**Background**
Prosthetists need a powered knee for above-knee amputees who cannot lift themselves from a chair or climb stairs on a passive joint. It sits between the thigh socket's adapter and the foot's adapter, drives the joint and carries its own battery. We are a small specialist maker of prosthetic joints and sell through clinics. It is a premium product; function and safety come before cost. We expect to build 200 a year.

**Goals**
- Bend from 0 to 120° at up to 300°/s.
- Give 33 N m continuously and 100 N m at peak to straighten the leg.
- Swing a foot, shoe and adapters of 1.5 kg, centred 0.4 m below the knee.
- Soften the shock of each landing.
- Know its angle and torque when switched on, and whether the foot bears weight.
- Run for 12 hours on one battery, which the wearer changes without tools.
- If power fails under 45 N m, yield no faster than 60°/s.

**Constraints**
- Both ends carry a male four-sided pyramid for modular receivers with four M8 set screws: 17 mm across flats at the wide end, 10.5 mm high, flanks at 14°, on a spherical seat of 25 mm radius.
- At most 340 mm from tip to tip, 115 mm wide and 115 mm deep when straight.
- At most 3.2 kg with battery.
- Strength to ISO 10328, level P6. For each step take 1,530 N passing 50 mm to either side of the knee's centre, and 1,450 N passing 72 mm in front of its axis. The foot adapter must also take 2,500 N straight up the leg.
- Supply below 60 V.
- Worn daily under clothing; kept dry.
- Worn drive parts must be replaceable at our bench.
- We turn, and mill on three axes; we have no five-axis machine. The volume pays for no hard moulds for plastic parts.

---

**What the loads ask**

The forefoot load gives 1,450 N × 72 mm = 104 N m against the straight knee. The side load tilts the joint. Holding the foot out level takes only 1.5 kg × 9.81 × 0.4 m = 5.9 N m, plus the shin's own weight. So standing up and stumbling size the drive, and the standard sizes the structure.

**1. The drive lies across the leg, inside the joint.**
A ball screw in the shin is the usual alternative. On a 40 mm crank it needs 2 × 40 × sin 60° = 69 mm of stroke, plus nut and motor. Between drum and foot I have about 170 mm, and the battery takes 165 of it. Screw, motor and springs would have to lie in line beside it, in a strip about 28 mm wide, while the room round the knee axis stayed empty. So motor and gear sit in a drum of 76 mm on the knee axis.

**2. A strain wave gear of 50 to 1.**
The motor turns at 2,500 rpm, which gives 300°/s. A ratio of 100 would halve that.

| | Continuous | Peak |
|---|---|---|
| Motor × 50 × 0.75 | 47 N m | 131 N m |
| Gear | 33 N m | 73 repeated, 127 momentary |
| Spring at its stop | – | 107 N m |

The gear sets the limit. The driver holds ordinary steps to 73 N m and allows 100 only to catch a stumble. A bigger gear would lift this, but add mass that I don't have.

**3. Springs between gear and shin.**
A rigid lever with strain gauges would be lighter, but each landing would go straight into the gear's teeth. Here a 53 mm lever pulls a spring unit anchored 116 mm from the axis. Turned either way, the unit gets longer and squeezes two disc stacks. At 15° they are squeezed by 4.2 mm and pull just over 4.4 kN on a 24 mm arm: 107 N m. A coil spring of the same 18 mm diameter and rate, in 5 mm wire, would be about 37 mm long when solid, in a 38 mm space; in 4.5 mm wire it would fit, but see about 1,300 MPa. The preload of about 1.1 kN keeps lash out. In the bending direction the spring ends at −10° and about 44 N m, so the driver stops at 39.

**4. Two bearings, 64 mm apart.**
With the main crossed roller bearing alone, a load 50 mm out on the motor side tilts it with 1,530 N × 68 mm = 104 N m. A steel cheek with a 35 mm bush on the motor side takes this as 104 / 0.064 = 1.6 kN, or 9 MPa on 35 × 5 mm. The bearing cap doubles as the journal.

**5. A steel head in a cast aluminium shin.**
The head holds both large bearings and has only 1 to 2.5 mm of wall over the main one, so it is 42CrMo4. Its long plate is dowelled to the front frame and hooks over a bar of the rear one, and a steel strap holds the ring in its saddle. The shin is two A356 investment castings, 2.3 mm thick, split through the knee axis. Milling this hollow, curved shape from billet would need five axes. The split lays the whole inside open for boards and leads.

**6. Stops that end on metal.**
Rubber bumpers meet the housing's band first. After 1 mm a metal land takes over: 104 N m / 42 mm = 2.5 kN on about 37 mm², or 68 MPa. A like pair works at 120°.

**7. A foot that moves 0.2 mm.**
The control must know only whether the foot is loaded, so a fully gauged adapter isn't needed. The bottom pyramid hangs on four spring steel blades, presses a thin load cell, then lands on the frames' bulkhead. The cell sees 50 N × 0.2 / 0.25 = 40 N, and somewhat more as it tilts on the tip's edge. The body weight goes past it.

**8. Steel pyramids.**
Set screws would dent aluminium, and a steel housing would be too heavy. So a 420 stainless pyramid screws into a 7075 housing. A shim ground for each knee brings its flanks square at full torque.

**9. Twelve cells, 50.4 V.**
Fourteen would reach 58.8 V and leave no room below 60 V for braking energy. Above 54 V a chopper feeds a resistor on the rear frame. The pack hooks in at its foot, swings shut and latches. Two of the plug's four blades lag by 2 mm, so the capacitors fill first through a resistor. An ejector spring presses under the case, where only 1.4 mm of printed floor covers the lowest cell. Should it wear through the floor, it could pierce the cell and start a fire, so a stainless plate of 0.3 mm is bonded under the floor, where the spring presses.

**10. Sensing and leads.**
Two absolute encoders inside the gear's cup read gear angle and spring deflection. The motor's leads cross the joint as a flat clock spring inside the journal, where no loop can catch on clothing. They run down the motor side in a clip; the encoder lead runs down the lever side.

**Making, at 200 a year**
- Frames: investment cast, then milled at the seam and where most pieces seat; many of these seats carry 0.6 mm of stock.
- Housing, end ring, bearing cap, lever: 7075, turned or milled, anodised.
- Head, cheek, spring carrier, anchor: 42CrMo4, milled. In head and cheek, one round dowel hole and slots for the rest spare close hole distances.
- Strap, blades, sensor arm, wear plate under the battery: laser cut stainless sheet.
- Battery case, lid, well, grease guard and caps: printed PA12, which needs no moulds.
- Bought: motor, gear, main bearing and clock spring to order; output and needle bearings, disc springs, load cell, cells.

**Assembly and service**
1. Build gear output, encoders and both large bearings into the head; add lever and strap.
2. Fit the pyramid, then screw gear ring, housing and main bearing together.
3. Insert rotor and stator from the motor side; close with end ring, journal and cheek.
4. Fit ground sensor and power board in the open rear frame, hook it onto the head, plug in the leads, and add control board and battery well.
5. Pin in the spring unit, held to length by a strip; close the front frame, the ground sensor and the strap, and draw the strip.
6. Fit caps and pad, then the battery.

For a gear change the frames come apart and the end ring comes off. The stator is keyed and clamped, not bonded, so the motor comes out whole.

**Check against the brief**
- Size: met; 307 mm long, about 101 wide, 102 deep.
- Mass: missed. I estimate 3.6 kg against 3.2; the steel head and cheek are part of the price of a stiff joint, and in titanium they would be only about half as stiff. I see no cheap way to shed 0.4 kg: will the buyer accept 3.6 kg and what the thickening below adds?
- Range: met, 0 to 120°.
- Speed: 300°/s by ratio, but not shown on a low pack. At 2,500 rpm the motor itself generates about 262 × 3.5 / 23 = 40 V, and twelve cells at 3 V give 36. The winding must be settled with its maker, then tested under load.
- Torque: 33 N m is within the ratings of motor and gear, 47 and 33, but whether the drum sheds the motor's heat under clothing has yet to be worked out; 100 N m met for stumbles only, 73 N m at each step. Will the buyer take 73 N m for chairs and stairs? If not, a bigger gear and drum must go in, at yet more mass.
- Swinging the foot: its weight is held easily, 5.9 N m against 33; swinging it at full speed is to be tested.
- Soft landing: to be tested with wearers.
- Angle, torque and foot load: sensed; accuracy to be tested.
- Twelve hours: to be tested. 12 × 3.7 V × 1.3 Ah = 58 Wh allows 4.8 W on average, which is little for much stair climbing. At their full 0.3 and 0.2 A, the 12 V and 3.3 V supplies take 4.3 W of it and leave the motor 0.5 W; their average draw must stay far below that, or a bigger pack go in.
- Battery change without tools: met.
- Power failure: shorted motor phases damp the knee. I estimate 15 to 50°/s under 49 N m; to be tested.
- ISO 10328 P6 and the 2,500 N: missed so far, and to be tested once mended. Margins in the castings are small, the housing has 2.5 mm of wall beside the pyramid's thread, and a stop screw's hole leaves 1.1 mm to the bottom pyramid's edge. A break would make the wearer fall, so all three places must be worked out for these loads and thickened where short before anyone wears the knee; that adds mass. Beside the thread there is room only if the head moves outward, which the width allows.
- Pyramids: met, to the given sizes.
- Supply: met by the pack, 50.4 V; that the chopper keeps it below 60 V in hard braking is to be tested. At 60 V its 15 ohms take 240 W, but 73 N m at 300°/s returns up to 73 × 5.24 × 0.75 = 287 W, less the motor's losses. For a pack that refuses charge, the driver must cap the braking power.
- Dry use: met, but the shell isn't sealed.
- Daily wear: the life of gear, needle bearings and springs isn't shown; it must be calculated before release.
- Replaceable drive parts: met, with one catch: before the gear's cup can be changed, one bonded encoder disc has to come off its shaft.
- Cost: not costed.
- Also weak: the buzzer sounds only through a 2 mm hole in the rear frame's back; whether it is heard through clothing is to be tested.

The model that follows has neither the thickening nor a bigger gear. The strength of castings, housing and bottom pyramid, and the life of gear, needle bearings and springs, hold up its release; torque and mass wait for the buyer's answer.

design.py (build123d, millimetres) builds the pieces and their assembly, and ends with product, the parts list, where each made piece names the folder of its shop programs. Its other words: bodies: what moves as one, the first standing still; joins: how the copies of a body hold; joints: a tree, each at 0 in the pose drawn; after: joints that move first; holds_by: the pair that keeps a setting, or hand, or load; stops: copies that meet at the end of a range; loops: pins that close a linkage; couples: gears, screws, belts and cables; springs: their two ends; cables: drawn only; order: each copy with the way it comes from, and how far; show: about six seconds of the product at work; stands: false if it is held, hung or bolted down; mounted: what a wall, door or bench holds; comes_out: pulls right out; bends: pressed aside as the other moves; part_of: the larger machine; in_place: wound, tied or threaded where it sits; yearly: how many are made in a year; spec: the ratings, loads, sizes and flows of such a product; turn: leaves its place by turning; aside: pushed off its place meanwhile; drives: what moves each axis; tools: tool points with their payload; unit: two parts of one bought reducer or screw. Part 1 of 5:

FILE: design.py
"""Powered prosthetic knee: a series-elastic strain wave actuator on a hollow aluminium shin with a removable battery."""

import functools
import math

from build123d import *


# Knee frame: origin on the knee axis over the load line, x to the thigh, y to the lever side, z to the front.
# Angles round the knee axis run from +x toward +z. Half sections are (radius, place along the axis, chamfer).
AXIS_HEIGHT = 48.8
KNEE_RANGE, SPRING_RANGE, GEAR_RATIO = (0, 120), (-10, 15), 50

# Shin shell: rows along the leg. The seam between front and rear frame is the plane z = 0.
SHELL_FOOT, NOSE_TOP, WALL, SEAM_STOCK = -230, 9, 2.3, 1
SIDE_ROWS = [(-230, 29.5, 115), (-200, 33.5, 110), (-170, 38, 105), (-140, 41.5, 100), (-110, 44, 100), (-80, 45.5, 100), (-40, 46, 100), (12, 45, 100)]  # x, half width, crown radius
FRONT_ROWS = [(-230, 32.6, 170), (-205, 37, 110), (-170, 43.5, 80), (-140, 48.5, 68), (-110, 52, 62), (-80, 53, 60), (-45, 52, 60), (-20, 49, 66), (12, 43, 90)]  # x, reach, crown radius
BACK_ROWS = [(-230, 34, 200), (-200, 39.5, 220), (-165, 45, 240), (-135, 48, 260), (-110, 49, 260), (-80, 49, 260)]
SCOOP_ROWS = [(-112, 76), (-102, 52), (-95, 41), (-87, 32), (-75, 25.5), (-58, 22.8), (-40, 24), (-25, 28), (-10, 35)]  # x, depth behind the seam
SCOOP_CROWN = 210
BULGE_ROWS = [(-165, 31, 9, 32), (-132, 42, 9, 32), (-113, 47.2, 11, 32.5), (-100, 47.5, 14, 34), (-75, 47.5, 20, 38), (-58, 47.5, 24, 39), (-38, 46.4, 24, 35), (-10, 45.5, 24, 33)]  # x, height, rear and front edge
BULGE_Y, BULGE_CROWN = 47.5, 1.35
FLARE_ROWS = [(-105, 31, 40), (-78, 40, 35), (-58, 46, 27), (-42, 50.3, 22), (-26, 52.3, 21), (12, 52.3, 20)]  # x, height, front edge
FLARE_BACK = 21
MIDDLE_FLUTE_ROWS = [(-210, 0, 2, 0), (-190, 0, 7.5, 1.4), (-160, 0, 10.5, 3.3), (-125, 0, 11.5, 4), (-95, 0, 11.5, 4)]  # x, middle, half width, depth
SIDE_FLUTE_ROWS = [(-203, 15, 2, 0), (-185, 16, 4.5, 1.6), (-160, 18.5, 5.5, 2.8), (-125, 21, 6, 3.2), (-95, 22, 6, 3.2)]
STOP_LAND, STOP_CHAMFER = (11, 7.5), 1.6  # x and half width of the metal stop between the bumpers; its edge clears the band's root
NOSE_BLOCK_X, NOSE_RIBS_X, NOSE_RIBS_Y = -3, -26, [(-11.5, -8.5), (6.5, 9.5)]  # behind that stop
BEND_LAND_Y, BEND_BUMPER_Y, BEND_STOP_ROOT = -9, -13, 35  # the like stop at full bend
BEAM_Y, BEAM_STEPS = (-42, 17.5), [(-59.5, -14.2), (-46, -3)]  # the beam across the rear frame behind that stop: x and z of its corners
CORNER_BLEND, CREASE_BLEND, FAR = 9, 1.5, 150
NOSE_EDGE = [(NOSE_TOP, 17), (-4, 25, 8), (-15, 38, 6), (-15, 60), (30, 60), (30, -60), (-14.5, -60), (-14.5, -37, 6), (-5, -24, 8), (NOSE_TOP, -17),
             (NOSE_TOP, -STOP_LAND[1]), (STOP_LAND[0], -STOP_LAND[1]), STOP_LAND, (NOSE_TOP, STOP_LAND[1])]  # x, y
FLARE_EDGE = [(-14.5, 60), (-15, 21), (-17.5, 15), (-25, 5), (-25, -7), (-12, -21)]  # x, z
HORN_EDGE = [(-17, -27), (-17, -60)]
REAR_RIM, REAR_NOTCH = -31, (-37.5, -22, 11)  # x; x and both y of the notch that takes the housing's band at full bend
FOOT_CHAMFER, PRY_NOTCH = 0.8, ((-138.5, -132), 3.3, 1.2)  # x span, height, depth
THUMB_SCALLOP, FINGER_SCALLOP = (-41.7, 14, 1.3), (-86.5, 240, 1.4)  # above the latch and beside the lid: x, radius, depth
FLUTE_SPOT, DRAIN_HOLE = ((-132.5, 20.5), 7, -43.8), ((-226.4, -6.5), 2.5)  # in the back: the round seat in one side flute, with its floor; the hole at the foot
SOUND_HOLE_D = 2  # through that round seat, for the buzzer
FLARE_SEAM, FLARE_SEAM_SIZE = (-25.2, -47.3), (0.6, 0.4)  # x and y of the fine line round the flare's tip; width, depth

# Pyramid adapters of the modular prosthetic system (ISO 10328 parts), for receivers with four M8 set screws
PYRAMID_H, PYRAMID_FLATS, PYRAMID_D, PYRAMID_FLANK, PYRAMID_ROOT_R, SEAT_R, NECK_RING_R = 10.5, 17, 19.6, 14, 2, 25, 10.2
PYRAMID_HOLE, TOP_DOME_R, TOP_DOME_H = (8, 5), 18, 6  # diameter and depth
SPIGOT_D, SPIGOT_PITCH, SPIGOT_L, SPIGOT_RELIEF, SPIGOT_HOLE_X = 16, 1, 8.1, (7.3, 1.5), 31.3  # relief: radius and width
TOP_SHIM, SPIGOT_NOTCH, SET_SCREW_X, SET_SCREW_L = (25, 16.2, 0.5), (4.2, 6.5), 37.3, 10  # shim: outside, bore, mean thickness; notch: width and floor

# Drum, along y
DRUM_R, DRUM_GAP = 38, 0.6
END_FACE, END_FLANGE_Y, HOUSING_Y, VISOR_Y = -43, -40, (-39.8, 10.5), 18
BAND_R, BAND_FLANK, BAND_BLEND, BAND_ROOT_R, BAND_BACK, STOP_X, PAD_X = 44.5, -17, 4, 3.2, -19, 12, 41
VISOR_R, VISOR_BACK = 38.4, -1.5
VISOR_ROOT_R = 7  # under the dome, the visor's back runs out into the wall beside the pyramid's thread
END_SCREW_R, END_SCREWS, END_SCREW_SEAT, END_THREAD, END_GROOVE = 35.8, 16, -41.3, 6.5, (33.4, 1, 0.3)  # groove: radius, width, depth
END_WEB_Y, END_SPIGOT_R, SEAL_GROOVE = -39, 32.2, (33.25, -39.2, -37.8)
LEAD_ANGLE, LEAD_WINDOW = 45, (21, 31, 11)  # inner and outer radius, width
MOTOR_LEADS, LEAD_PITCH, LEAD_R, POTTING_T = (1.6, 1.6, 1.6, 1.8), 2.2, 28.5, 2  # three phases and the Hall lead

# Motor, gear and main bearing are made to order, since the stock ones of this rating leave the drum no wall
STATOR_R, STATOR_BORE_R, STACK_Y, END_TURN, HALL_T, STATOR_KEY = 34, 21.6, (-32, -12), 4, 1.5, (5, 2)  # key: width and height
ROTOR_R, SHAFT_R, SHAFT_BORE_R, SLOTS, POLES = 21, 11, 5.5, 18, 16
SPLINE_R, SPLINE_Y, CUP_R, CUP_BASE_Y, CUP_BOSS_R, CUP_BORE_R = 33, (-4.5, 3), 25.2, (17.5, 21), 17, 8
GEAR_SCREW_R, GEAR_SCREWS, GEAR_THREAD, WEB_Y, WEB_BORE_R = 29.5, 12, 6.8, 5.5, 26.5
GEAR_SCREW_PITCH, WEB_GAP = 25, (32.8, 16, 6)  # screws and web leave a gap under the pyramid's thread: radius, half width, corner radius
WAVE_BORE_R, WAVE_SCREW_R, WAVE_SCREWS, WAVE_SCREW_SEAT, FLANGE_R, FLANGE_T = 8, 14.5, 6, -0.2, 17.5, 3.5
MAIN_BEARING, OUTPUT_BEARING = (51.2, 71, 13.3, 22.3), (50, 66, 22.3, 30.3)  # bore, outside, both faces
ROTOR_BEARING, SENSOR_BEARING = (15, 24, -38.8, -33.8), (5, 11, 17, 22)
CASTLE_Y, CASTLE_SLOT, CASTLE_DEPTH, CIRCLIP_GROOVE_R = -42.3, 3.5, 1.8, 7.1
END_HUB_R, BEARING_CAP_SCREW_R, BEARING_CAP_SEAT, CAP_BOSS_R, CAP_SPIGOT_R = 17, 14.6, -46.7, 4.5, 10.6
BEARING_CAP_BORES = (2.2, 4.2)  # for M2, ISO 273 fine, and the counterbore that the journal has room for
LONG_SHAFT_D, KEY_D, KEY_FLAT, KEY_CORNER_R, KEY_L = 6, 5, 1.9, 1.1, 4.6
HEAD_THREAD, FINE_PITCH, LOCK_RING_BORE_R, HEAD_LIP_R = 72, 0.75, 33.3, 30
HEAD_Y, STRAP_SEAT_R, STRAP_STEP, HEAD_COLLAR_R = (11, 26.5), 37.1, 18.3, 37.7
PLATE_END, PLATE_Z, PLATE_HEEL, PLATE_NECK, PLATE_ROOT_R = -102, (-14.5, 24), -58, (-84, 10), (3.1, 8)  # the head's shin plate
PLATE_NOTCH, TOOTH_Z = ((-52, -44), -8.3), -18  # x span and floor of the notch before its tooth
PLATE_STEP = (-58, 25.5)  # x and y: beyond, it is thinner, to clear the springs
HEAD_SCREW, PLATE_THREAD, PLATE_DOWELS_X, PLATE_DOWEL_Y, PLATE_DOWEL_DEPTHS = (-46, 22.4), 12, (-55, -81, -89, -97), 21.7, (11.6, 9)  # dowels: in plate and frame
HEAD_FACE, COVER_RIM_Y, COVER_PILOT_R, COVER_HOLE_R, ARM_HOLE_R, HEAD_FACE_THREAD = 31.5, 29, 36.7, 34.8, 34.6, 5.2
CUP_SCREW_R, CUP_SCREW_SEAT, CUP_RECESS_R, BACKING_Y, BACKING_RIM = 12.5, 27, 16.6, 13, 0.7
OPTIC_BOARD_R, OPTIC_BOARD_SCREW_R, BOARD_T = 22, 19, 1.6
DISC_R, DISC_T, DISC_SECTOR, DISC_BORE, DISC_Y = 12.5, 0.5, 170, 3, (6.3, 8.4)  # the sector spans the knee's range, the spring's and the head's window
OPTIC_ANGLES, OPTIC_SIZE, OPTIC_REACH = (-90, 90), (8, 6, 6), 9.5  # knee angle, spring deflection; radial, across, high
GUARD_Y, GUARD_WALL, GUARD_PLAY, GUARD_SCREW_SEAT = (-6, 3.3, 15), 1, 0.2, 9.2  # the grease guard's neck, floor and rim

# Second bearing of the knee, under the motor cap, and the leads' clock spring in its journal
JOURNAL_D, JOURNAL_PLAY, JOURNAL_BUSH = 35, 0.06, (39, 5)  # the hard anodising takes up 0.025 of the play, which leaves the bush's f7; bush: outside and length
CHEEK_Y, CHEEK_EYE_R, CHEEK_FOOT_Y, CHEEK_FOOT_Z, CHEEK_END = (-48.8, -43.6), 21.9, -35, 12, -68
CHEEK_BLADE, CHEEK_ROOT_R = [(-35, CHEEK_FOOT_Z, 6), (CHEEK_END, CHEEK_FOOT_Z), (CHEEK_END, 0), (-41, 0, 3.1), (-37, -2.2), (-19, -4)], 6  # x, z
CHEEK_FLANK, CHEEK_SHOULDER = [(-33, CHEEK_Y[0]), (-41, -47.3), (-60, -42.6), (CHEEK_END, -42.2)], (-39.2, 2)  # x and y along the skin; x and root radius
CHEEK_DOWELS, CHEEK_DOWEL_DEPTH, CHEEK_BOSS_X = [(-52.5, -40), (-64, -38.7)], 10, (-69.5, -37.5)
COIL_WELL_R, COIL_FLOOR, COIL_RADII, COIL_TURNS, FLEX_W, FLEX_T = 12, -44.7, (11.2, 4.2), 2, 4, 1.2
FLEX_RISER_R, FLEX_PLAY, FLEX_POST, FLEX_ANGLE = 12.6, 0.1, (7, 4.4), 200  # post: outside and bore
JUNCTION_X, JUNCTION_Y, JUNCTION_Z = (-29, -18), (-49.3, -44.2), (-13.5, -4.3)

# Lever and spring unit: u runs from the knee axis to the anchor pin, v across it toward the front
LEAN, LEVER_L, ANCHOR_L, PIN_D, UNIT_Y = 7.3, 53, 116, 8, 35
LEVER_HUB_R, LEVER_BORE_R, LEVER_HUB_TOP, LEVER_T, LEVER_HALF, LEVER_EYE_R = 27, 17, 34.5, 8, 14, 9.3
LEVER_UNDERSIDE, LEVER_NECK_R, LEVER_SCREW_R = 32, 42, 21
LEVER_ROOT_R = 20  # between the arm's flanks and the hub
NEEDLE_D, NEEDLE_L, PIN_PLAY, PIN_PRESS = 12, 8, 0.01, 0.03  # drawn cup needle bearings; the pins' holes are H7
NEEDLE_SEATS = (11.97, 11.98)  # 12 R6 in the light alloy lever, 12 N6 in the steel anchor
LEVER_STOP_U, LEVER_STOP_Y = (40, 50), 33.7  # cast pads that meet the arm's flanks
LEVER_WINDOW = [(25, -8.5, 2.2), (25, 8.5, 2.2), (45, 0, 2.2)]
STACK_V, STACK_U, DISC_SPRING, DISC_PAIRS, STACK_WASHER, ROD_D, ROD_HEAD = 10.8, (64, 102.4), (18, 9.2, 1), 16, (15, 1), 9, (14, 2.5)
YOKE_T, YOKE_EYE_R, YOKE_WEB, YOKE_FLOOR, YOKE_SLOT_U, YOKE_SLOT_R, YOKE_ROOT_R = 15, 7, 3, 107.5, 62.8, 0.5, 1.6
ANCHOR_T, ANCHOR_BAR, ROD_PILOT, ROD_SCREW_SEAT = 11, (108, 124.5), 2, 122
ANCHOR_LUG_Y, ANCHOR_BOSS_Y, PLUG_D, PLUG_Y, SIGHT_HOLE = (17.6, 29.2), 40.8, 13, (44.8, 46.9), (-115, 4.2, 4)
ANCHOR_LUG_U, PIN_CLIP, PIN_TIP_Y, WELL_SLOT_X = (108.4, 124), (6, 12.3, 0.7), 15.2, (-123, -104)  # clip: groove, outside, thickness
ARM_ANGLE, ARM_W, ARM_T, ARM_Y, ARM_KNEE, ARM_BEND, ARM_BEND_R, ARM_END = -50, 6, 0.8, 35.2, 27.3, 60, 1, 36.1

# Strap that holds the head in its saddle
STRAP_Y, STRAP_T, STRAP_WRAP, STRAP_SEAT_Z, STRAP_BEND_R = (11.5, 18), 0.8, 25, -21.8, 3.2
STRAP_DRAW, STRAP_STRETCH, STRAP_HOLE = (-49, 1.2), 0.2, 3.1  # x and depth of the relief under the block's toe
STRAP_FRONT, STRAP_LUG, STRAP_TAIL = (-24.5, -29.5), (-46, 12), (-66, -70.5, 8.5)  # pin and end; screw and width; screw, end and width
STRAP_BLOCK, STRAP_PIN_Z = (10, 2.5), (35, 45)
STRAP_EDGE_R = 0.2  # the cut edges are brushed round

# Covers and caps
COVER_CONE = [(22, 41.3), (36.5, 35.3), (DRUM_R, 33)]
COVER_OPENING_R, COVER_SCREW_SEAT, COVER_COUNTERBORE = 19.5, 33.5, 4.4  # DIN 974 for M2
COVER_GAP = [(12, -72), (33.6, -32.5), (43, -28), (60, 10), (43, 47), (33.6, 52), (12, 92)]  # radius, angle from -x toward the front
CAP_R, CAP_GAP = 23.3, 0.3
MOTOR_CAP_CROWN = [(38, -44.5), (23.3, -51), (19, -52.4), (17.6, -52.4), (16.8, -53), (0, -53)]
MOTOR_CAP_RIM, MOTOR_CAP_ROOF = -47.6, -51
CABLE_COVER_R, CABLE_COVER_ANGLES, CABLE_COVER_Y, CABLE_COVER_SCREW_R = (22.3, 32.5), (0, 92), -47, 25.5
PAD_EDGE = [(10, -16.5, 3), (10, 16.5, 3), (-7, 25, 8), (-32.5, 21.5, 4), (-35.5, 0, 60), (-32.5, -21.5, 4), (-7, -25, 8)]
SHIELD_EDGE = [(9, -15, 2.5), (9, 15, 2.5), (-5, 20, 8), (-22, 16.5, 6), (-24.5, 0, 40), (-22, -16.5, 6), (-5, -20, 8)]
PAD_T, SHIELD_T, GLUE = 1.4, 2.3, 0.1
BUMPER, BUMPER_Y, NOSE_Z = (4, 7), 12, 38.8

# Ground sensor, along x
SENSOR_TRAVEL, BULKHEAD, BLADE_PAD_Z, CAST_STOCK = 0.2, (-216, -209), 19.5, 0.6
BLADE_Y, BLADE_Z, BLADE_W, BLADE_T, BLOCK_H, BLOCK_W, BLOCK_Y = 16, 24, 9, 0.8, 7, 10, (11, 27)
FOOT_DOME_R, FOOT_DOME_H, FOOT_FLANGE_R, FOOT_FLANGE_T, BAR_HALF, BAR_Z, EAR_Z = 20.2, 8.5, 22, 3, 10, 28.6, 30.3
STOP_SCREW_Y, STOP_SCREW_Z, SLEEVE_D, SLEEVE_HOLE, STOP_PLATE = 4.8, 25.3, 6, 6.5, (24, 8, 4)
BAR_POCKET, BLADE_END_HOLE, COLLAR_H, LEAD_IN = ((5.5, 19), 7, 13), 6.8, 0.6, 0.8  # pocket: span, half width, depth
CELL_SCREWS_Z, CELL_T = (-11.5, -17.5), 0.8  # load cell, with its tip on the load line
SIDE_RIB_Y, BLADE_POCKET, BLOCK_HOLE, FOOT_THREAD_END, TRANSFER_HOLE = 24, (23.8, 29), 5.2, 1.5, (4, 6)
SHIM_T = 0.2  # chosen on assembly, so that the transfer block just touches the load cell

# Frames: screws, dowels and fittings
FOOT_SCREWS, FOOT_SCREW_SEAT, TOP_SCREW, TOP_SCREW_SEAT = [(-211.5, -24), (-211.5, 24)], -28, (-46, -38.5), -16.5
FRAME_DOWELS, HEAD_SCREW_SEAT, SADDLE_Y = [(-150, 35.5), (-95, -39.5)], 40, (18.6, 26.4)
RIB_FOOT = (-140, 27)  # x and z: below the anchor's lug the front rib runs on level to the bulkhead
WINDOW_POST = [(BULKHEAD[1], -26.2), (-185, -29.1), (-160, -39)]  # x and y: the thick wall beside the battery's foot
WINDOW_SILL = ((-226, -206.5), 30)  # x span and z: the thick wall before the bulkhead
WINDOW_BROW = [(-13.8, 41), (-27, 38), (-43, 22), (-55, 22)]  # y and z: the thick wall from the stop to the cheek's boss
FORK_X, FORK_Y, FORK_TOP = (-59.5, -25), (13.5, 30.2), -10.5  # the rear frame's fork for the shin plate
CLIP_AT, CLIP_Z, CLIP_SIZE, CLIP_THREAD = (-76, -37.3), -14.3, (4, 1.2, 10, 10, 15), 7.7  # bundle, band, width, to the screw, to the end
SWITCH_AT, SWITCH_D, SWITCH_SEAT, LIGHT_AT, LIGHT_BOSS_Z = (-78, 0), 7, -25, (-71.5, 6), -19.8
BOARD_X, BOARD_HALF, POWER_BOARD_Z, STANDOFF_H = (-186, -98), 24, -30, 12
BOARD_SCREWS = [(x, y) for x in (-180, -104) for y in (-19, 10)]
MOTOR_SOCKET, MOTOR_PITCH, PACK_PADS = -4.5, 3.5, [(-108.5, 19.5), (-102, 19.5), (-110, 7), (-113.4, 7)]  # y on the upper edge; plus, minus, data and precharge
WIRE_HOLE_D = 1.75
HALL_SOCKET, CELL_SOCKET, VIBRATOR_SOCKET = -4.5, -9.2, 1  # y on the upper and the lower edge
LINK_SOCKET, SWITCH_SOCKET, ENCODER_SOCKET, LIGHT_SOCKET = -162, -132, -116, -129  # x on the long edges
COOLING_PAD, COOLING_RIBS_Y, THERMAL_PAD_T = (-144.5, 34, 16), (-6, 6), 1  # middle, length, width
RESISTOR_SCREW, RESISTOR_Z, RESISTOR_THREAD, RESISTOR_SOCKET = (-117, 10), -39, 6.6, -120.5  # the braking resistor
RESISTOR_SIZE, RESISTOR_TOP, RESISTOR_PITCH, RESISTOR_LEG = (15.9, 21, 5), 6, 10.9, 6  # TO-247
VIBRATOR_AT, VIBRATOR_Z = (-194, 2), -35

# Battery, 165 x 50 x 60
LID_X, LID_Y, LID_KINK, LID_FOOT_Z, LID_GAP = (-205, -40), (-35, 16.5), (-141, 33), 25.5, 0.3
LID_LIP = [(-134, 33), (-118, 38)]  # x, z; the lid takes over the frame's feather edge above the kink
LID_RIM = ((-136, -47), 4)  # x span and width of the solid rim between the lid's skirt and its wall
WELL_EDGE = [(-40, 16.5, 7), (-204.5, 16.5, 5), (-204.5, -26, 5), (-141, -33.5, 40), (-40, -33.5, 7)]
WELL_WALL, CASE_WALL, CASE_FLOOR, CASE_SPLIT = 1.5, 1.4, -7, 20
WELL_END, WELL_TOP, PACK_PLAY, FLOOR_PAD, FLOOR_PAD_AT, FOOT_PAD_AT = -47, 20.5, 1, (12, 20, 1.5), (-165, -6), (-5, 10)
EJECTOR_AT, EJECTOR_SPRING, EJECTOR_FLOOR, CASE_CHAMFER = (-66, -16), (8, 0.8, 17), -17, 1.5  # outside, wire and free length
WEAR_PLATE, WEAR_PLATE_AT = (14, 12, 0.3), (-68, -16)  # keeps that spring from the cells; it slips 2 mm down the leg as the pack swings out
FOOT_LUG = (-16, 6, 2)
TOE_X, TOE_Y, TOE_Z = (-205.8, -201.5), (-10, 4), 30.5  # hooks under the foot lug
PACK_PIVOT, PACK_SWING_R, PACK_SWING = (-205, 38), 165.1, 22  # the pack swings out about its toe, and its upper end is curved to suit
PANEL_EDGE, PANEL_Y = [(-54, -10, 3), (-54, 10, 3), (-116, 8, 4), (-116, -8, 4)], 0
CHARGE_LIGHTS, TEST_BUTTON_X, TEST_BUTTON_D = [-65 - 5 * k for k in range(5)], -101, 8
CELL_SIZE, CELLS, CELL_AT = (130, 34, 3), 12, (-127, -5)
PACK_BOARD_X, PACK_BOARD_Y, PACK_BOARD_Z, PACK_BOARD_SCREWS = (-120, -52), (-24, 12), 40, [(-57, 6), (-115, 6), (-86, -19)]
PACK_WIRES = {"cell plus": (-66.5, -6), "cell minus": (-72, -11.5), "plus": (-55.5, -6.2), "minus": (-55.5, -20), "data": (-59.5, 0), "precharge": (-54.5, -13)}
BALANCE_SOCKET, THERMISTOR_SOCKET, THERMISTOR_X, THERMISTOR_CELLS, THERMISTOR = -108, -4, -125, (5, 9), (12, 2.6, 0.5)
PACK_POSTS, POST_D, POST_FOOT = [(-196.5, -16), (-196.5, 7), (-49, -26.3), (-49, 8.5)], 5.5, 8
CELL_RIBS_X, CELL_RIB_T, CELL_PLAY, CELL_PAD, CELL_PADS = (-165, -135, -80), 1.6, 0.2, (16, 24, 11), [(-148, -5), (-85, -3)]
CONTACT_AT, CONTACT_SIZE, CONTACT_PITCH, CONTACT_SEAT, CONTACT_EAR = (-54.5, -10), (8, 24), 5, -13.5, (15, 2)  # ear: screw and thickness
BLADE_REACH, BLADE_LAG = 5.3, 2  # into the socket: the plus and data blades make last, when minus is made and the precharge blade has filled the bridge's capacitors
LATCH_Y, LATCH_W, LATCH_Z, LATCH_X, LATCH_TRAVEL, LATCH_PIN_X, TUNNEL_END = -1, 12, (40, 43.5), (-43.8, -26), 3, -33, -17
LATCH_GUIDE_X, LATCH_GUIDE_HALF, LATCH_GUIDE_Z, LATCH_SCREW_AT, LATCH_SCREW_SEAT = (-37.4, -15.5), 11.8, (37.8, 45), (-31.5, 9.2), 46.8
LATCH_TOP, LATCH_GRIP, LATCH_RAMP, LATCH_PLAY = 51, 3, (2.4, 30), 0.1  # ramp: width, angle
LATCH_NOTCH, LATCH_SPRING = (20, -48), (3.2, 0.35, 12.5)  # width and end; outside, wire and free length

CLEAR = {1.6: 1.8, 2: 2.4, 2.5: 2.9, 3: 3.4, 4: 4.5, 5: 5.5}  # ISO 273 medium
CAP_HEADS = {1.6: (3, 1.5), 2: (3.8, 1.5), 2.5: (4.5, 2), 3: (5.5, 2.5), 4: (7, 3), 5: (8.5, 4)}  # ISO 4762: head, key
PRESS = 0.02  # undersize reamers for dowels
DOWEL_FLOAT, DOWEL_LEAD_IN = 0.4, 0.4  # a dowel's slot is so much longer than wide; the chamfer at its mouth
SUNK_HEAD = 2.24  # ISO 10642: head over thread diameter


def polar(r, angle):
    return r * math.cos(math.radians(angle)), r * math.sin(math.radians(angle))


def ring(r, count, start=0.0):
    return [polar(r, start + 360 * k / count) for k in range(count)]


def down_leg(r, angle):
    """(x, z) at an angle from -x toward the front."""
    return polar(r, 180 - angle)


def on_lever(u, v, turn=0.0):
    """(x, z) of a point of the lever or the spring unit."""
    return down_leg(math.hypot(u, v), LEAN + turn + math.degrees(math.atan2(v, u)))


def at_full_bend(x, z):
    """Where a point of the thigh lies in the shin when the knee is bent right down."""
    return polar(math.hypot(x, z), math.degrees(math.atan2(z, x)) - KNEE_RANGE[1])


# Places that follow from the sizes
END_HOLES = ring(END_SCREW_R, END_SCREWS)
GEAR_HOLES = [down_leg(GEAR_SCREW_R, GEAR_SCREW_PITCH * ((GEAR_SCREWS - 1) / 2 - k)) for k in range(GEAR_SCREWS)]
WAVE_HOLES = ring(WAVE_SCREW_R, WAVE_SCREWS)
BEARING_CAP_HOLES = [polar(BEARING_CAP_SCREW_R, LEAD_ANGLE + turn) for turn in (60, 180, 290)]  # uneven, so that the cap fits one way only
CABLE_COVER_HOLES = [polar(CABLE_COVER_SCREW_R, LEAD_ANGLE + turn) for turn in (-35, 35)]
CUP_HOLES = ring(CUP_SCREW_R, 9, -120)
CUP_LEAD_HOLE, CUP_DOWELS, CUP_SCREWS = CUP_HOLES[0], CUP_HOLES[3::3], [p for k, p in enumerate(CUP_HOLES) if k % 3]
OPTIC_BOARD_HOLES = ring(OPTIC_BOARD_SCREW_R, 2)
LEVER_SCREWS = [down_leg(LEVER_SCREW_R, LEAN + way * angle) for angle in (62, 120, 160) for way in (-1, 1)]
LEVER_DOWELS = [down_leg(LEVER_SCREW_R, LEAN + angle) for angle in (-91, 91)]
COVER_HOLES = [down_leg(COVER_HOLE_R, angle) for angle in (-38, 58)]
ARM_HOLE = polar(ARM_HOLE_R, ARM_ANGLE)
LEVER_PIN, ANCHOR_PIN = on_lever(LEVER_L, 0), on_lever(ANCHOR_L, 0)
LEVER_TAPER = math.degrees(math.asin((LEVER_HALF - LEVER_EYE_R) / (LEVER_L - LEVER_HUB_R)))
PLATE_DOWELS = [(x, PLATE_DOWEL_Y) for x in PLATE_DOWELS_X]
TOP_SEAT_X, BUMPER_T, UNIT_GAP = PAD_X + TOP_SHIM[2], STOP_X - NOSE_TOP, ANCHOR_BAR[0] - YOKE_FLOOR
BEND_STOPS = [((BAND_FLANK, BEND_LAND_Y), BUMPER_T), ((BEND_LAND_Y, REAR_NOTCH[2]), STOP_X - STOP_LAND[0])]  # y span, gap to the band
CONTACT_SCREWS = [(CONTACT_AT[0], CONTACT_AT[1] + way * CONTACT_EAR[0]) for way in (-1, 1)]
POLES_Y = [CONTACT_AT[1] + (k - 1.5) * CONTACT_PITCH for k in range(4)]  # precharge, data, minus, plus
RESISTOR_X = (RESISTOR_SCREW[0] - RESISTOR_SIZE[0] / 2, RESISTOR_SCREW[0] + RESISTOR_SIZE[0] / 2)
RESISTOR_Y = (RESISTOR_SCREW[1] + RESISTOR_TOP - RESISTOR_SIZE[1], RESISTOR_SCREW[1] + RESISTOR_TOP)
CLIP_SCREW = (CLIP_AT[0], CLIP_AT[1] + CLIP_SIZE[3])
LATCH_SCREWS = [(LATCH_SCREW_AT[0], LATCH_Y + way * LATCH_SCREW_AT[1]) for way in (-1, 1)]
LEAD_LANES = [LEAD_PITCH * (1.5 - k) for k in range(len(MOTOR_LEADS))]
STRAP_MID = sum(STRAP_Y) / 2
STRAP_BEND = polar(STRAP_SEAT_R + STRAP_T + STRAP_BEND_R, -90 - STRAP_WRAP)
STRAP_FLAT = (STRAP_SEAT_Z - STRAP_T - STRAP_BEND_R - STRAP_BEND[1]) / polar(1, STRAP_WRAP)[1]  # the free length from the head to the block
STRAP_EYE_X = STRAP_FRONT[0] + (STRAP_HOLE - 3) / 2  # the front hole bears on its pin
UPPER_BLADE = BULKHEAD[0] - BLADE_T
LOWER_BLADE = UPPER_BLADE - BLOCK_H - BLADE_T
BAR_TOP = BULKHEAD[0] - SENSOR_TRAVEL
BLADE_ENDS = [(a * BLADE_Y, b * BLADE_Z) for a in (-1, 1) for b in (-1, 1)]
STOP_SCREWS = [(a * STOP_SCREW_Y, b * STOP_SCREW_Z) for a in (-1, 1) for b in (-1, 1)]
CONTROL_BOARD_Z = POWER_BOARD_Z + BOARD_T + STANDOFF_H
OPTIC_BOARD_Y = BACKING_Y - BACKING_RIM
WELL_DECK = CASE_FLOOR - PACK_PLAY
WELL_FLOOR, PACK_SCREW_SEAT = WELL_DECK - WELL_WALL, POST_FOOT - CASE_WALL
CELL_END, CELLS_TOP = CELL_AT[0] + CELL_SIZE[0] / 2, CASE_FLOOR + CASE_WALL + CELLS * CELL_SIZE[2]


def side_plane(y):
    """Across the knee axis, drawn in (x, z); it extrudes toward -y."""
    return Plane.XZ.offset(-y)


def cross_plane(x):
    """Across the leg, drawn in (y, z); it extrudes toward +x."""
    return Plane.YZ.offset(x)


def front_plane(z):
    """Parallel to the seam, drawn in (x, y); it extrudes toward +z."""
    return Plane.XY.offset(z)


def outline(plane, points, grow=0.0):
    """A polygon; a third value rounds its corner."""
    with BuildSketch(plane) as sketch:
        Polygon(*(p[:2] for p in points), align=None)
        for p in points:
            if len(p) > 2:
                fillet(sketch.vertices().sort_by_distance(p[:2])[0], p[2])
        if grow:
            offset(amount=grow)
    return sketch.sketch


def patch(plane, first, second, radius=0.0):
    """A rectangle between two spans."""
    return outline(plane, [(first[a], second[b], radius)[:3 if radius else 2] for a, b in ((0, 0), (1, 0), (1, 1), (0, 1))])


def circles(plane, points, d):
    with BuildSketch(plane) as sketch:
        with Locations(*points):
            Circle(d / 2)
    return sketch.sketch


def dowel_slot(plane, point, toward):
    """It points at the dowel or pilot that locates the piece, so that the distance between the two needn't be close."""
    with BuildSketch(plane) as slot:
        with Locations(point):
            SlotCenterToCenter(DOWEL_FLOAT, 4, rotation=math.degrees(math.atan2(toward[1] - point[1], toward[0] - point[0])))
    return slot.sketch


def dowel_holes(plane, points):
    """A round hole for the first dowel, and slots for the others."""
    return circles(plane, points[:1], 4) + [dowel_slot(plane, point, points[0]) for point in points[1:]]


def dowel_mouths(part, z, points):
    """The rims of these holes, on a face that looks to the front."""
    rims = part.edges().filter_by_position(Axis.Z, z - 0.01, z + 0.01)
    return [edge for edge in rims if any(edge.distance_to((*point, z)) < 2 + DOWEL_FLOAT for point in points)]


def chamfered(profile):
    """The corners of a half section, with its chamfers drawn out."""
    points = []
    for before, p, after in zip([profile[-1], *profile], profile, [*profile[1:], profile[0]]):
        here = Vector(p[:2])
        points += [tuple(here + (Vector(q[:2]) - here).normalized() * p[2])[:2] for q in (before, after)] if len(p) > 2 else [p]
    return points


def half_section(profile, plane=Plane.XY):
    """For a revolve about Y; on Plane.XZ, about Z."""
    return outline(plane, chamfered(profile))


def tube_section(inner, outer, start, end, plane=Plane.XY):
    return patch(plane, (inner, outer), (start, end))


def countersinks(plane, points, d, mouth=None):
    """ISO 10642 seats under the plane, for screws of that diameter; with a mouth, the lead-in of a hole."""
    mouth = mouth or SUNK_HEAD * d
    with BuildPart() as cones:
        with Locations(*(plane * Pos(*p) for p in points)):
            Cone(d / 2, mouth / 2, (mouth - d) / 2, align=(Align.CENTER, Align.CENTER, Align.MAX))
    return cones.part


# ---------------------------------------------------------------- the skin of the shin

def along(rows, x):
    """The sizes at x, on curves that pass through the rows and never overshoot them."""
    x = min(max(x, rows[0][0]), rows[-1][0])
    k = max(i for i in range(len(rows) - 1) if rows[i][0] <= x)
    h = rows[k + 1][0] - rows[k][0]
    t, sizes = (x - rows[k][0]) / h, []
    for c in range(1, len(rows[0])):
        rates = [(b[c] - a[c]) / (b[0] - a[0]) for a, b in zip(rows, rows[1:])]
        slopes = [rates[0], *(2 * p * q / (p + q) if p * q > 0 else 0 for p, q in zip(rates, rates[1:])), rates[-1]]
        sizes.append((1 - t) ** 2 * ((1 + 2 * t) * rows[k][c] + t * h * slopes[k]) + t * t * ((3 - 2 * t) * rows[k + 1][c] + (t - 1) * h * slopes[k + 1]))
    return sizes


def sunk(rows, x, wall):
    """The sizes at x, with the first one taken in by a wall measured square to the surface."""
    first, *others = along(rows, x)
    slope = along(rows, x + 0.5)[0] - along(rows, x - 0.5)[0]
    return first - wall * math.hypot(1, slope), *others


def nearer(a, b, blend):
    """The nearer of two surfaces, with a rounded edge where they meet."""
    return min(a, b) - max(blend - abs(a - b), 0) ** 2 / (4 * blend)


def crowned(reach, radius, ahead, across):
    """How far a ray runs to a crowned face."""
    return 2 * reach / max(ahead + math.sqrt(ahead ** 2 + 2 * reach * across ** 2 / radius), 2 * reach / FAR)


def flank(y, z, angle, wall, ray_y, ray_z):
    """How far a ray runs to a flat flank through (y, z) whose normal leans by angle from y."""
    c, s = polar(1, angle)
    return (y * c + z * s - wall) / max(ray_y * c + ray_z * s, 0.2)


def shell_section(x, side, wall, past):
    """Outline of the front (side 1) or rear (side -1) half across the leg: the calf, blended with bulge, flare, scoop and flutes."""
    width, ends = sunk(SIDE_ROWS, x, wall), sunk(FRONT_ROWS if side > 0 else BACK_ROWS, x, wall)
    (bulge, bulge_back, bulge_front), (flare, flare_front), (scoop,) = sunk(BULGE_ROWS, x, wall), sunk(FLARE_ROWS, x, wall), sunk(SCOOP_ROWS, x, wall)
    flutes = [along(MIDDLE_FLUTE_ROWS, x), along(SIDE_FLUTE_ROWS, x)]
    depth = along(FRONT_ROWS, x)[0] if side > 0 else nearer(along(BACK_ROWS, x)[0], along(SCOOP_ROWS, x)[0], 20)
    count, points = 57 if side > 0 else 77, []
    for k in range(count):
        turn = math.pi * k / (count - 1)
        ray = Vector(0, along(SIDE_ROWS, x)[0] * math.cos(turn), depth * math.sin(turn)).normalized()
        y, z = abs(ray.Y), abs(ray.Z)
        reach = nearer(crowned(*width, y, z), crowned(*ends, z, y), CORNER_BLEND)
        if ray.Y > 0:
            edge = flank(BULGE_Y, bulge_front, 62, wall, y, z) if side > 0 else flank(BULGE_Y, bulge_back, 45, wall, y, z)
            swell = nearer(crowned(bulge, 500, y, z), edge, 7)
        else:
            edge = flank(flare + wall, flare_front, 40, wall, y, z) if side > 0 else flank(flare + wall, FLARE_BACK, 45, wall, y, z)
            swell = nearer(crowned(flare, 400, y, z), edge, 4)
        swell = nearer(swell, crowned(ends[0], ends[1] * (BULGE_CROWN if ray.Y > 0 else 1), z, y) - CREASE_BLEND, 4) - max((BULGE_ROWS if ray.Y > 0 else FLARE_ROWS)[0][0] - x, 0)
        reach = -nearer(-reach, -swell, CREASE_BLEND)
        if side < 0:
            lift = sum(deep * math.cos(min(abs(reach * y - middle) / (1.2 * half), 1) ** 1.5 * math.pi / 2) ** 2 for middle, half, deep in flutes)
            reach = nearer(reach - lift / max(z, 0.5), crowned(scoop, SCOOP_CROWN, z, y), 7)
        points.append(Vector(x, reach * ray.Y, side * reach * z if 0 < k < count - 1 else 0))
    beyond = Vector(0, 0, -side * past)
    return Wire([Edge.make_spline(points, parameters=list(range(count))), *Wire.make_polygon([points[-1], points[-1] + beyond, points[0] + beyond, points[0]], close=False).edges()])

@functools.cache
def skin(side, wall=0.0, start=SHELL_FOOT, end=NOSE_TOP + 3):
    """One half of the shin as a solid that runs past the seam; with a wall, the room inside it."""
    rows = round((end - start) / 3.5)
    return Solid.make_loft([shell_section(start + (end - start) * k / rows, side, wall, SEAM_STOCK + bool(wall)) for k in range(rows + 1)])


def room(side):
    return skin(side, WALL, SHELL_FOOT + WALL, NOSE_TOP + 5)


# ---------------------------------------------------------------- frames

def sensor_bay(side):
    """What both frames carry at the foot: the bulkhead with its blade pads, and the ribs that guide the side blocks."""
    with BuildPart() as bay:
        base = front_plane(-3 * side)
        extrude(patch(base, (BULKHEAD[0] + CAST_STOCK, BULKHEAD[1] + CAST_STOCK), (-45, 45)), 50 * side)
        extrude(patch(front_plane(side * BLADE_PAD_Z), (BULKHEAD[0] - CAST_STOCK, BULKHEAD[1]), (-45, 45)), 25 * side)
        for way in (-1, 1):
            extrude(patch(base, (SHELL_FOOT, BULKHEAD[1]), (way * SIDE_RIB_Y, way * 45)), 50 * side)
        extrude(patch(cross_plane(BULKHEAD[0] - 1), (-BLADE_Y - 5.5, BLADE_Y + 5.5), (-5.5, 5.5), 5), 10, mode=Mode.SUBTRACT)  # for the middle screws and the transfer block
        for x, y in FRAME_DOWELS:
            extrude(patch(base, (x - 4.5, x + 4.5), (y - math.copysign(4, y), math.copysign(55, y)), 3), 50 * side)
    return bay.part


def lever_stop(side):
    """The pad that takes the lever's flank at one end of the spring's travel."""
    flank_at = [on_lever(u, side * (LEVER_EYE_R / math.cos(math.radians(LEVER_TAPER)) + (LEVER_L - u) * math.tan(math.radians(LEVER_TAPER))), SPRING_RANGE[side > 0]) for u in LEVER_STOP_U]
    with BuildPart() as pad:
        extrude(outline(side_plane(LEVER_STOP_Y), [*flank_at, *((x, side * 60) for x, _ in flank_at[::-1])]), -20)
    return pad.part


@functools.cache
def front_ribs():
    """Bosses and ribs inside the front frame."""
    with BuildPart() as ribs:
        add(sensor_bay(1))
        extrude(patch(front_plane(PLATE_Z[1] - CAST_STOCK), (ANCHOR_PIN[0], -8), (ANCHOR_LUG_Y[0], SADDLE_Y[1])), 40)  # carries the shin plate, and props the anchor's lug
        extrude(patch(front_plane(0), (ANCHOR_PIN[0] - 1, PLATE_STEP[0]), (PLATE_STEP[1] - 0.1, SADDLE_Y[1] + 1)), 70, mode=Mode.SUBTRACT)  # room for the springs
        extrude(patch(front_plane(LATCH_GUIDE_Z[1] + 0.5), (FINGER_SCALLOP[0] - 22, PLATE_DOWELS_X[0]), (LID_Y[1] - 1, PLATE_DOWEL_Y)), 15)  # under the finger scallop
        add(lever_stop(1))
        extrude(circles(front_plane(HEAD_SCREW_SEAT - 5), [HEAD_SCREW], 10.4), 25)
        extrude(patch(front_plane(STRAP_SEAT_R + STRAP_T + 0.3), (STRAP_FRONT[0] - 4.5, STRAP_FRONT[0] + 4.5), (STRAP_Y[0], SADDLE_Y[0] + 1)), 30)  # holds the strap's pin
        extrude(patch(front_plane(LATCH_GUIDE_Z[1]), (LATCH_GUIDE_X[0] - 1, LATCH_GUIDE_X[1]), (LATCH_Y - LATCH_GUIDE_HALF - 1, SADDLE_Y[0])), 15)  # seat of the latch guide
        extrude(circles(side_plane(SADDLE_Y[1] + 1), [(0, 0)], 2 * (DRUM_R - CAST_STOCK)), 20, mode=Mode.SUBTRACT)
        extrude(outline(side_plane(19), [(NOSE_BLOCK_X, NOSE_Z), (STOP_LAND[0] - STOP_CHAMFER, NOSE_Z), (STOP_LAND[0] + 5, NOSE_Z + STOP_CHAMFER + 5), (STOP_LAND[0] + 5, 55), (NOSE_BLOCK_X, 55)]), 38)  # the stop
        for y in NOSE_RIBS_Y:
            extrude(patch(front_plane(NOSE_Z), (NOSE_RIBS_X, 0), y), 15)
        (near, far), x = ANCHOR_LUG_U, ANCHOR_PIN[0]
        extrude(outline(side_plane(ANCHOR_LUG_Y[1]), [(*on_lever(far, -8.5), 5), (*on_lever(near, -8.5), 5), on_lever(near, 46), (x - 16, 60)]), ANCHOR_LUG_Y[1] - ANCHOR_LUG_Y[0])
        extrude(outline(side_plane(ANCHOR_LUG_Y[1]), [on_lever(far - 1, 0), RIB_FOOT, (BULKHEAD[1], RIB_FOOT[1]), (BULKHEAD[1], 60), (x, 60)]), ANCHOR_LUG_Y[1] - ANCHOR_LUG_Y[0])
        extrude(outline(side_plane(55), [(x - 8, -3), on_lever(near, -17), on_lever(near, 30), (x - 8, 43)]), 55 - ANCHOR_BOSS_Y)
        extrude(patch(front_plane(CHEEK_FOOT_Z - CAST_STOCK), CHEEK_BOSS_X, (-55, CHEEK_FOOT_Y + 0.2), 2), 45)  # carries the cheek
        extrude(outline(front_plane(-3), [(BULKHEAD[1], -55), (WINDOW_POST[-1][0], -55), *WINDOW_POST[::-1]]), 45)
        extrude(patch(front_plane(WINDOW_SILL[1]), WINDOW_SILL[0], (-45, 45)), 15)
        extrude(outline(cross_plane(LID_X[1]), [(WINDOW_BROW[-1][0], 60), *WINDOW_BROW[::-1], (WINDOW_BROW[0][0], 60)]), NOSE_TOP - LID_X[1])
    return ribs.part


@functools.cache
def rear_ribs():
    """Bosses and ribs inside the rear frame."""
    with BuildPart() as ribs:
        add(sensor_bay(-1))
        extrude(circles(front_plane(FOOT_SCREW_SEAT + 4), FOOT_SCREWS, 8.8), -20)
        extrude(patch(front_plane(FORK_TOP), FORK_X, FORK_Y, 1.5), -30)
        add(lever_stop(-1))
        extrude(patch(front_plane(CLIP_Z), (CLIP_AT[0] - 5, CLIP_AT[0] + 5), (-50, CLIP_AT[1] + CLIP_SIZE[4]), 2), -20)
        for x, z in BEAM_STEPS:  # closes the top, and takes the stop at full bend to the head's plate and the cheek
            extrude(patch(front_plane(z), (x, REAR_RIM), BEAM_Y), -35)
        extrude(circles(front_plane(CONTACT_SEAT + CAST_STOCK), CONTACT_SCREWS, 7), -20)
        extrude(patch(front_plane(RESISTOR_Z + CAST_STOCK), RESISTOR_X, RESISTOR_Y, 1), -15)
        extrude(circles(front_plane(VIBRATOR_Z), [VIBRATOR_AT], 11), -10)
        extrude(patch(front_plane(STRAP_SEAT_Z + 2.5), (STRAP_TAIL[1] - 2.5, -25), (STRAP_MID - 8, STRAP_MID + 8)), -15)
        extrude(patch(front_plane(FORK_TOP), (STRAP_LUG[0] - 4.5, -39.7), (STRAP_MID - 4.5, STRAP_MID + 4.5), 2), -20)
        extrude(circles(front_plane(-14), [(STRAP_TAIL[0], STRAP_MID)], 7), -20)
        extrude(circles(side_plane(SADDLE_Y[1] + 1), [(0, 0)], 2 * (DRUM_R - CAST_STOCK)), 22, mode=Mode.SUBTRACT)
        extrude(circles(front_plane(3), [TOP_SCREW], 7.4), -35)
        extrude(circles(front_plane(TOP_SCREW_SEAT + 3), [TOP_SCREW], 9.4), -15)
        extrude(circles(front_plane(POWER_BOARD_Z + CAST_STOCK), BOARD_SCREWS, 7), -25)
        middle, length, _ = COOLING_PAD
        for y in COOLING_RIBS_Y:
            extrude(patch(front_plane(POWER_BOARD_Z - THERMAL_PAD_T + CAST_STOCK), (middle - length / 2, middle + length / 2), (y - 1.7, y + 1.7), 1.5), -25)
        extrude(circles(front_plane(SWITCH_SEAT + 4), [SWITCH_AT], 13), -15)
        extrude(circles(front_plane(LIGHT_BOSS_Z), [LIGHT_AT], 7), -15)
    return ribs.part


def bend_stop_slopes():
    """What lies before the faces that meet the band's back at full bend: a land beside the seat of a bumper."""
    with BuildPart() as slopes:
        for (start, end), gap in BEND_STOPS:
            tip, far = (at_full_bend(x, BAND_BACK - gap) for x in (BEND_STOP_ROOT, 55))
            extrude(outline(side_plane(end), [tip, far, (tip[0], far[1])]), end - start)
    return slopes.part


def skin_height(x, y):
    reach, radius = along(FRONT_ROWS, x)
    return reach - y * y / (2 * radius)


@functools.cache
def dents(side):
    """What the outer die presses into the skin: the foot's chamfer, the line round the flare's tip, and in front the scallops and the latch's notch."""
    (x, y), (width, depth) = FLARE_SEAM, FLARE_SEAM_SIZE
    with BuildPart(mode=Mode.PRIVATE) as line:
        extrude(patch(front_plane(-1.5 * side), (x - width / 2, x + width / 2), (-60, y if side > 0 else END_FACE - 2)), 40 * side)
        if side > 0:
            extrude(patch(front_plane(0), (x, 0), (y - width, y)), 40)
        add(skin(side, depth, x - 5, 5), mode=Mode.SUBTRACT)
    with BuildPart() as cuts:
        extrude(patch(cross_plane(SHELL_FOOT - 0.4), (-45, 45), (-1.5 * side, 45 * side)), FOOT_CHAMFER + 0.7)
        add(Solid.make_loft([shell_section(SHELL_FOOT + rise, side, FOOT_CHAMFER - rise, 3) for rise in (-0.5, FOOT_CHAMFER + 0.5)]), mode=Mode.SUBTRACT)
        add(line.part)
        if side > 0:
            x, radius, depth = FINGER_SCALLOP
            extrude(circles(side_plane(LID_Y[1] + 8), [(x, skin_height(x, LID_Y[1]) - depth + radius)], 2 * radius), 10)
            x, radius, depth = THUMB_SCALLOP
            with Locations((x, LATCH_Y, skin_height(x, LATCH_Y) - depth + radius)):
                Sphere(radius)
            extrude(latch_way(LATCH_Z[0], (LID_X[1] - 1, LATCH_X[0] + LATCH_GRIP + LATCH_TRAVEL + LID_GAP), LID_GAP), 20)
    return cuts.part


@functools.cache
def openings(side):
    """What is left open in a casting: the dome's hole at the foot, and the room for drum and caps at the top."""
    clear, end = DRUM_R + DRUM_GAP, END_FACE - DRUM_GAP
    with BuildPart() as cut:
        with BuildSketch(cross_plane(SHELL_FOOT - 1)):
            Circle(FOOT_FLANGE_R + 0.6)
            RectangleRounded(2 * BAR_HALF + 1, 2 * EAR_Z + 0.8, 3)
        extrude(amount=WALL + 1.8)
        revolve(half_section([(0, end), (clear, end), (clear, SADDLE_Y[0]), (DRUM_R - 2, SADDLE_Y[0]), (DRUM_R - 2, SADDLE_Y[1]), (clear, SADDLE_Y[1]), (clear, 60), (0, 60)]), Axis.Y)
        extrude(outline(side_plane(end), [(30, 60), *FLARE_EDGE, *HORN_EDGE, (30, -60)]), 20)
        if side > 0:
            extrude(outline(front_plane(-5), NOSE_EDGE), 70)
            (start, stop), height, depth = PRY_NOTCH
            y = along(BULGE_ROWS, stop)[0]
            extrude(outline(cross_plane(start), [(y - depth, -2), (y - depth, 0), (y, height), (y + 2, height), (y + 2, -2)]), stop - start)
        else:
            extrude(patch(front_plane(5), (REAR_RIM, 30), (end, 60)), -70)
            extrude(outline(front_plane(5), [(*REAR_NOTCH[:2], 2), (0, REAR_NOTCH[1]), (0, BAND_FLANK), (REAR_NOTCH[0], BAND_FLANK)]), -70)
            for y, gap in BEND_STOPS:
                extrude(patch(front_plane(5), (at_full_bend(BEND_STOP_ROOT, BAND_BACK - gap)[0], 0), y), -70)
            add(bend_stop_slopes())
            extrude(circles(side_plane(end), [(0, 0)], 2 * (CABLE_COVER_R[1] + DRUM_GAP)), end - MOTOR_CAP_RIM)  # the cable cover swings by
    return cut.part


@functools.cache
def lid_window(gap):
    """The battery lid's outline: seen from the front, and from the motor side, where it wraps round the corner."""
    with BuildPart() as window:
        extrude(outline(front_plane(0), [(LID_X[1], LID_Y[1], 7), (LID_X[0], LID_Y[1], 6), (LID_X[0] - 0.01, LID_Y[0]), (LID_X[1], LID_Y[0], 7)], gap), 70)
        extrude(outline(side_plane(30), [(-30, LID_KINK[1]), LID_KINK, (LID_X[0] + 1, LID_FOOT_Z, 4), (LID_X[0] - 1.5, LID_FOOT_Z + 10), (LID_X[0] - 1.5, 65), (-30, 65)], gap), 80, mode=Mode.INTERSECT)
        extrude(outline(side_plane(LID_Y[0] + 1), [(LID_KINK[0] - 8, LID_KINK[1] - 0.5), LID_KINK, *LID_LIP, (LID_LIP[1][0], 45), (LID_KINK[0] - 8, 45)], gap), 10)
        extrude(outline(front_plane(0), [(LID_X[0] - 5, FOOT_LUG[0] - 3), (LID_X[0] + FOOT_LUG[2], FOOT_LUG[0], 1.5), (LID_X[0] + FOOT_LUG[2], FOOT_LUG[1], 1.5), (LID_X[0] - 5, FOOT_LUG[1] + 3)], -gap), 70, mode=Mode.SUBTRACT)
    return window.part


@functools.cache
def hollow(side):
    """The room in a casting, less its ribs and bosses."""
    return room(side) - (front_ribs() if side > 0 else rear_ribs())


@functools.cache
def casting(side):
    with BuildPart() as shell:
        add(skin(side))
        add(hollow(side), mode=Mode.SUBTRACT)
        add(openings(side), mode=Mode.SUBTRACT)
        add(dents(side), mode=Mode.SUBTRACT)
        if side > 0:
            add(lid_window(LID_GAP), mode=Mode.SUBTRACT)
    return shell.part


def frame_pockets(side):
    """Pockets milled from the seam, as (x span, y span, corner radius, floor): the seats of blades, stop plates and side blocks."""
    return [((BULKHEAD[0] - 6.4, BULKHEAD[0]), (-BLADE_POCKET[0], BLADE_POCKET[0]), 3.1, side * BLADE_POCKET[1]),
            ((BULKHEAD[1], BULKHEAD[1] + 6.4), (-15.5, 15.5), 3.1, side * (STOP_SCREW_Z + STOP_PLATE[1] / 2 + 0.3)),
            ((LOWER_BLADE - 1.2, BULKHEAD[0] + 1.4), (-BLOCK_Y[1] - 0.08, BLOCK_Y[1] + 0.08), 1.6, side * (BLOCK_W / 2 + 0.05))]


FRAME_DOWEL_DEPTHS = (8, 7)  # in the front frame, and pressed into the rear one


def frame_machining(side):
    """What is cut alike in both frames."""
    with BuildPart() as cuts:
        extrude(patch(front_plane(0), (-240, 20), (-60, 60)), -5 * side)
        for x, y, radius, floor in frame_pockets(side):
            extrude(patch(front_plane(0), x, y, radius), floor)
        extrude(circles(side_plane(SADDLE_Y[1] + 0.1), [(0, 0)], 2 * DRUM_R), SADDLE_Y[1] - SADDLE_Y[0] + 0.2)
        ends = [p for p in BLADE_ENDS if p[1] * side > 0]
        extrude(circles(cross_plane(SHELL_FOOT), ends, 9), LOWER_BLADE + 3 - SHELL_FOOT)
        extrude(circles(cross_plane(UPPER_BLADE), ends, 5), BULKHEAD[1] + 1.5 - UPPER_BLADE)  # M5
        extrude(circles(cross_plane(BULKHEAD[0] - 1), [p for p in STOP_SCREWS if p[1] * side > 0], SLEEVE_HOLE), BULKHEAD[1] - BULKHEAD[0] + 2)
    return cuts.part


PLATE_SEAT = [((start, -24), (SADDLE_Y[0] - 4.2, SADDLE_Y[1] + 3.2), 3.1, PLATE_Z[1] + relief) for start, relief in ((PLATE_END - 3, 0), (-34.5, 2.7))]
FORK_PLAY, FORK_FLOOR_PLAY = 0.04, 0.2  # the bar between the fork's slot and the tooth's pocket lies in the plate's notch; the floor stays clear, so that the seam closes
FORK_POCKETS = {"slot for the shin plate": ((PLATE_NOTCH[0][1] - 2.2, -26), (STRAP_STEP - FORK_PLAY, HEAD_Y[1] + FORK_PLAY), 2.1, PLATE_Z[0] - FORK_FLOOR_PLAY),
                "relief for its root": ((-37.2, -26), (STRAP_STEP - 2.1, HEAD_Y[1] + 2.1), 2.1, PLATE_Z[0] - 2.2),
                "pocket for its tooth": ((FORK_X[0] - 2.5, PLATE_NOTCH[0][0] + FORK_PLAY), (STRAP_STEP - 2.1, HEAD_Y[1] + 2.1), 2.1, TOOTH_Z - 0.3)}
CHEEK_SEAT = [(-35, CHEEK_Y[0] + 0.1, 2.1), *((x, y - 0.3) for x, y in CHEEK_FLANK[1:3]), (CHEEK_END - 4, CHEEK_FLANK[3][1] - 0.2, 2.1), (CHEEK_END - 4, CHEEK_FOOT_Y + 2.5, 2.1), (-35, CHEEK_FOOT_Y + 2.5, 2.1)]
RESISTOR_SEAT = ((RESISTOR_X[0] - 1, RESISTOR_X[1] + 1), (RESISTOR_Y[0] - 4, RESISTOR_Y[1] + 4), 5.1)
FRAME_THREADS, BOARD_THREAD, CONTACT_THREAD = (10, 26.5), 7, 6  # how far the tapped holes reach: at foot and top, under the boards and the battery's plug
COOLING_SEAT = ((COOLING_PAD[0] - COOLING_PAD[1] / 2 - 4, COOLING_PAD[0] + COOLING_PAD[1] / 2 + 4), (-9, 9), 5.1)
STRAP_SEAT = ((STRAP_TAIL[1] - 0.6, -22), (STRAP_MID - STRAP_LUG[1] / 2 - 0.4, STRAP_MID + STRAP_LUG[1] / 2 + 0.4), 3.1)
STRAP_RELIEF = ((STRAP_DRAW[0], STRAP_SEAT[0][1]), STRAP_SEAT[1], 3.1)


def make_front_frame():
    # Both frames are investment cast in A356-T6 and milled, where a maker with five axes would mill them from billet
    with BuildPart() as frame:
        add(casting(1))
        add(frame_machining(1), mode=Mode.SUBTRACT)
        extrude(dowel_holes(front_plane(0), FRAME_DOWELS), FRAME_DOWEL_DEPTHS[0], mode=Mode.SUBTRACT)
        extrude(circles(front_plane(0), FOOT_SCREWS, 3), FRAME_THREADS[0], mode=Mode.SUBTRACT)  # M3
        extrude(outline(front_plane(0), CHEEK_SEAT), CHEEK_FOOT_Z, mode=Mode.SUBTRACT)
        extrude(circles(front_plane(CHEEK_FOOT_Z), CHEEK_DOWELS, 4 - PRESS), CHEEK_DOWEL_DEPTH, mode=Mode.SUBTRACT)
        extrude(circles(front_plane(0), [TOP_SCREW], 3), FRAME_THREADS[1], mode=Mode.SUBTRACT)  # M3
        for x, y, radius, floor in PLATE_SEAT:
            extrude(patch(front_plane(0), x, y, radius), floor, mode=Mode.SUBTRACT)
        extrude(circles(front_plane(PLATE_Z[1]), PLATE_DOWELS, 4 - PRESS), PLATE_DOWEL_DEPTHS[1], mode=Mode.SUBTRACT)
        extrude(circles(front_plane(0), [HEAD_SCREW], CLEAR[4]), 60, mode=Mode.SUBTRACT)
        extrude(circles(front_plane(HEAD_SCREW_SEAT), [HEAD_SCREW], 7.5), 20, mode=Mode.SUBTRACT)
        extrude(circles(front_plane(STRAP_PIN_Z[0]), [(STRAP_FRONT[0], STRAP_MID)], 3 - PRESS), 20, mode=Mode.SUBTRACT)
        extrude(circles(front_plane(LATCH_GUIDE_Z[1]), LATCH_SCREWS, 2.4), 10, mode=Mode.SUBTRACT)
        extrude(circles(front_plane(LATCH_SCREW_SEAT), LATCH_SCREWS, 4.6), 10, mode=Mode.SUBTRACT)
        extrude(circles(side_plane(50), [ANCHOR_PIN], PIN_D), 50 - ANCHOR_LUG_Y[0] + 1, mode=Mode.SUBTRACT)
        extrude(circles(side_plane(50), [ANCHOR_PIN], PLUG_D), 50 - PLUG_Y[0], mode=Mode.SUBTRACT)
        extrude(circles(side_plane(50), [SIGHT_HOLE[:2]], SIGHT_HOLE[2]), 10, mode=Mode.SUBTRACT)
    return frame.part
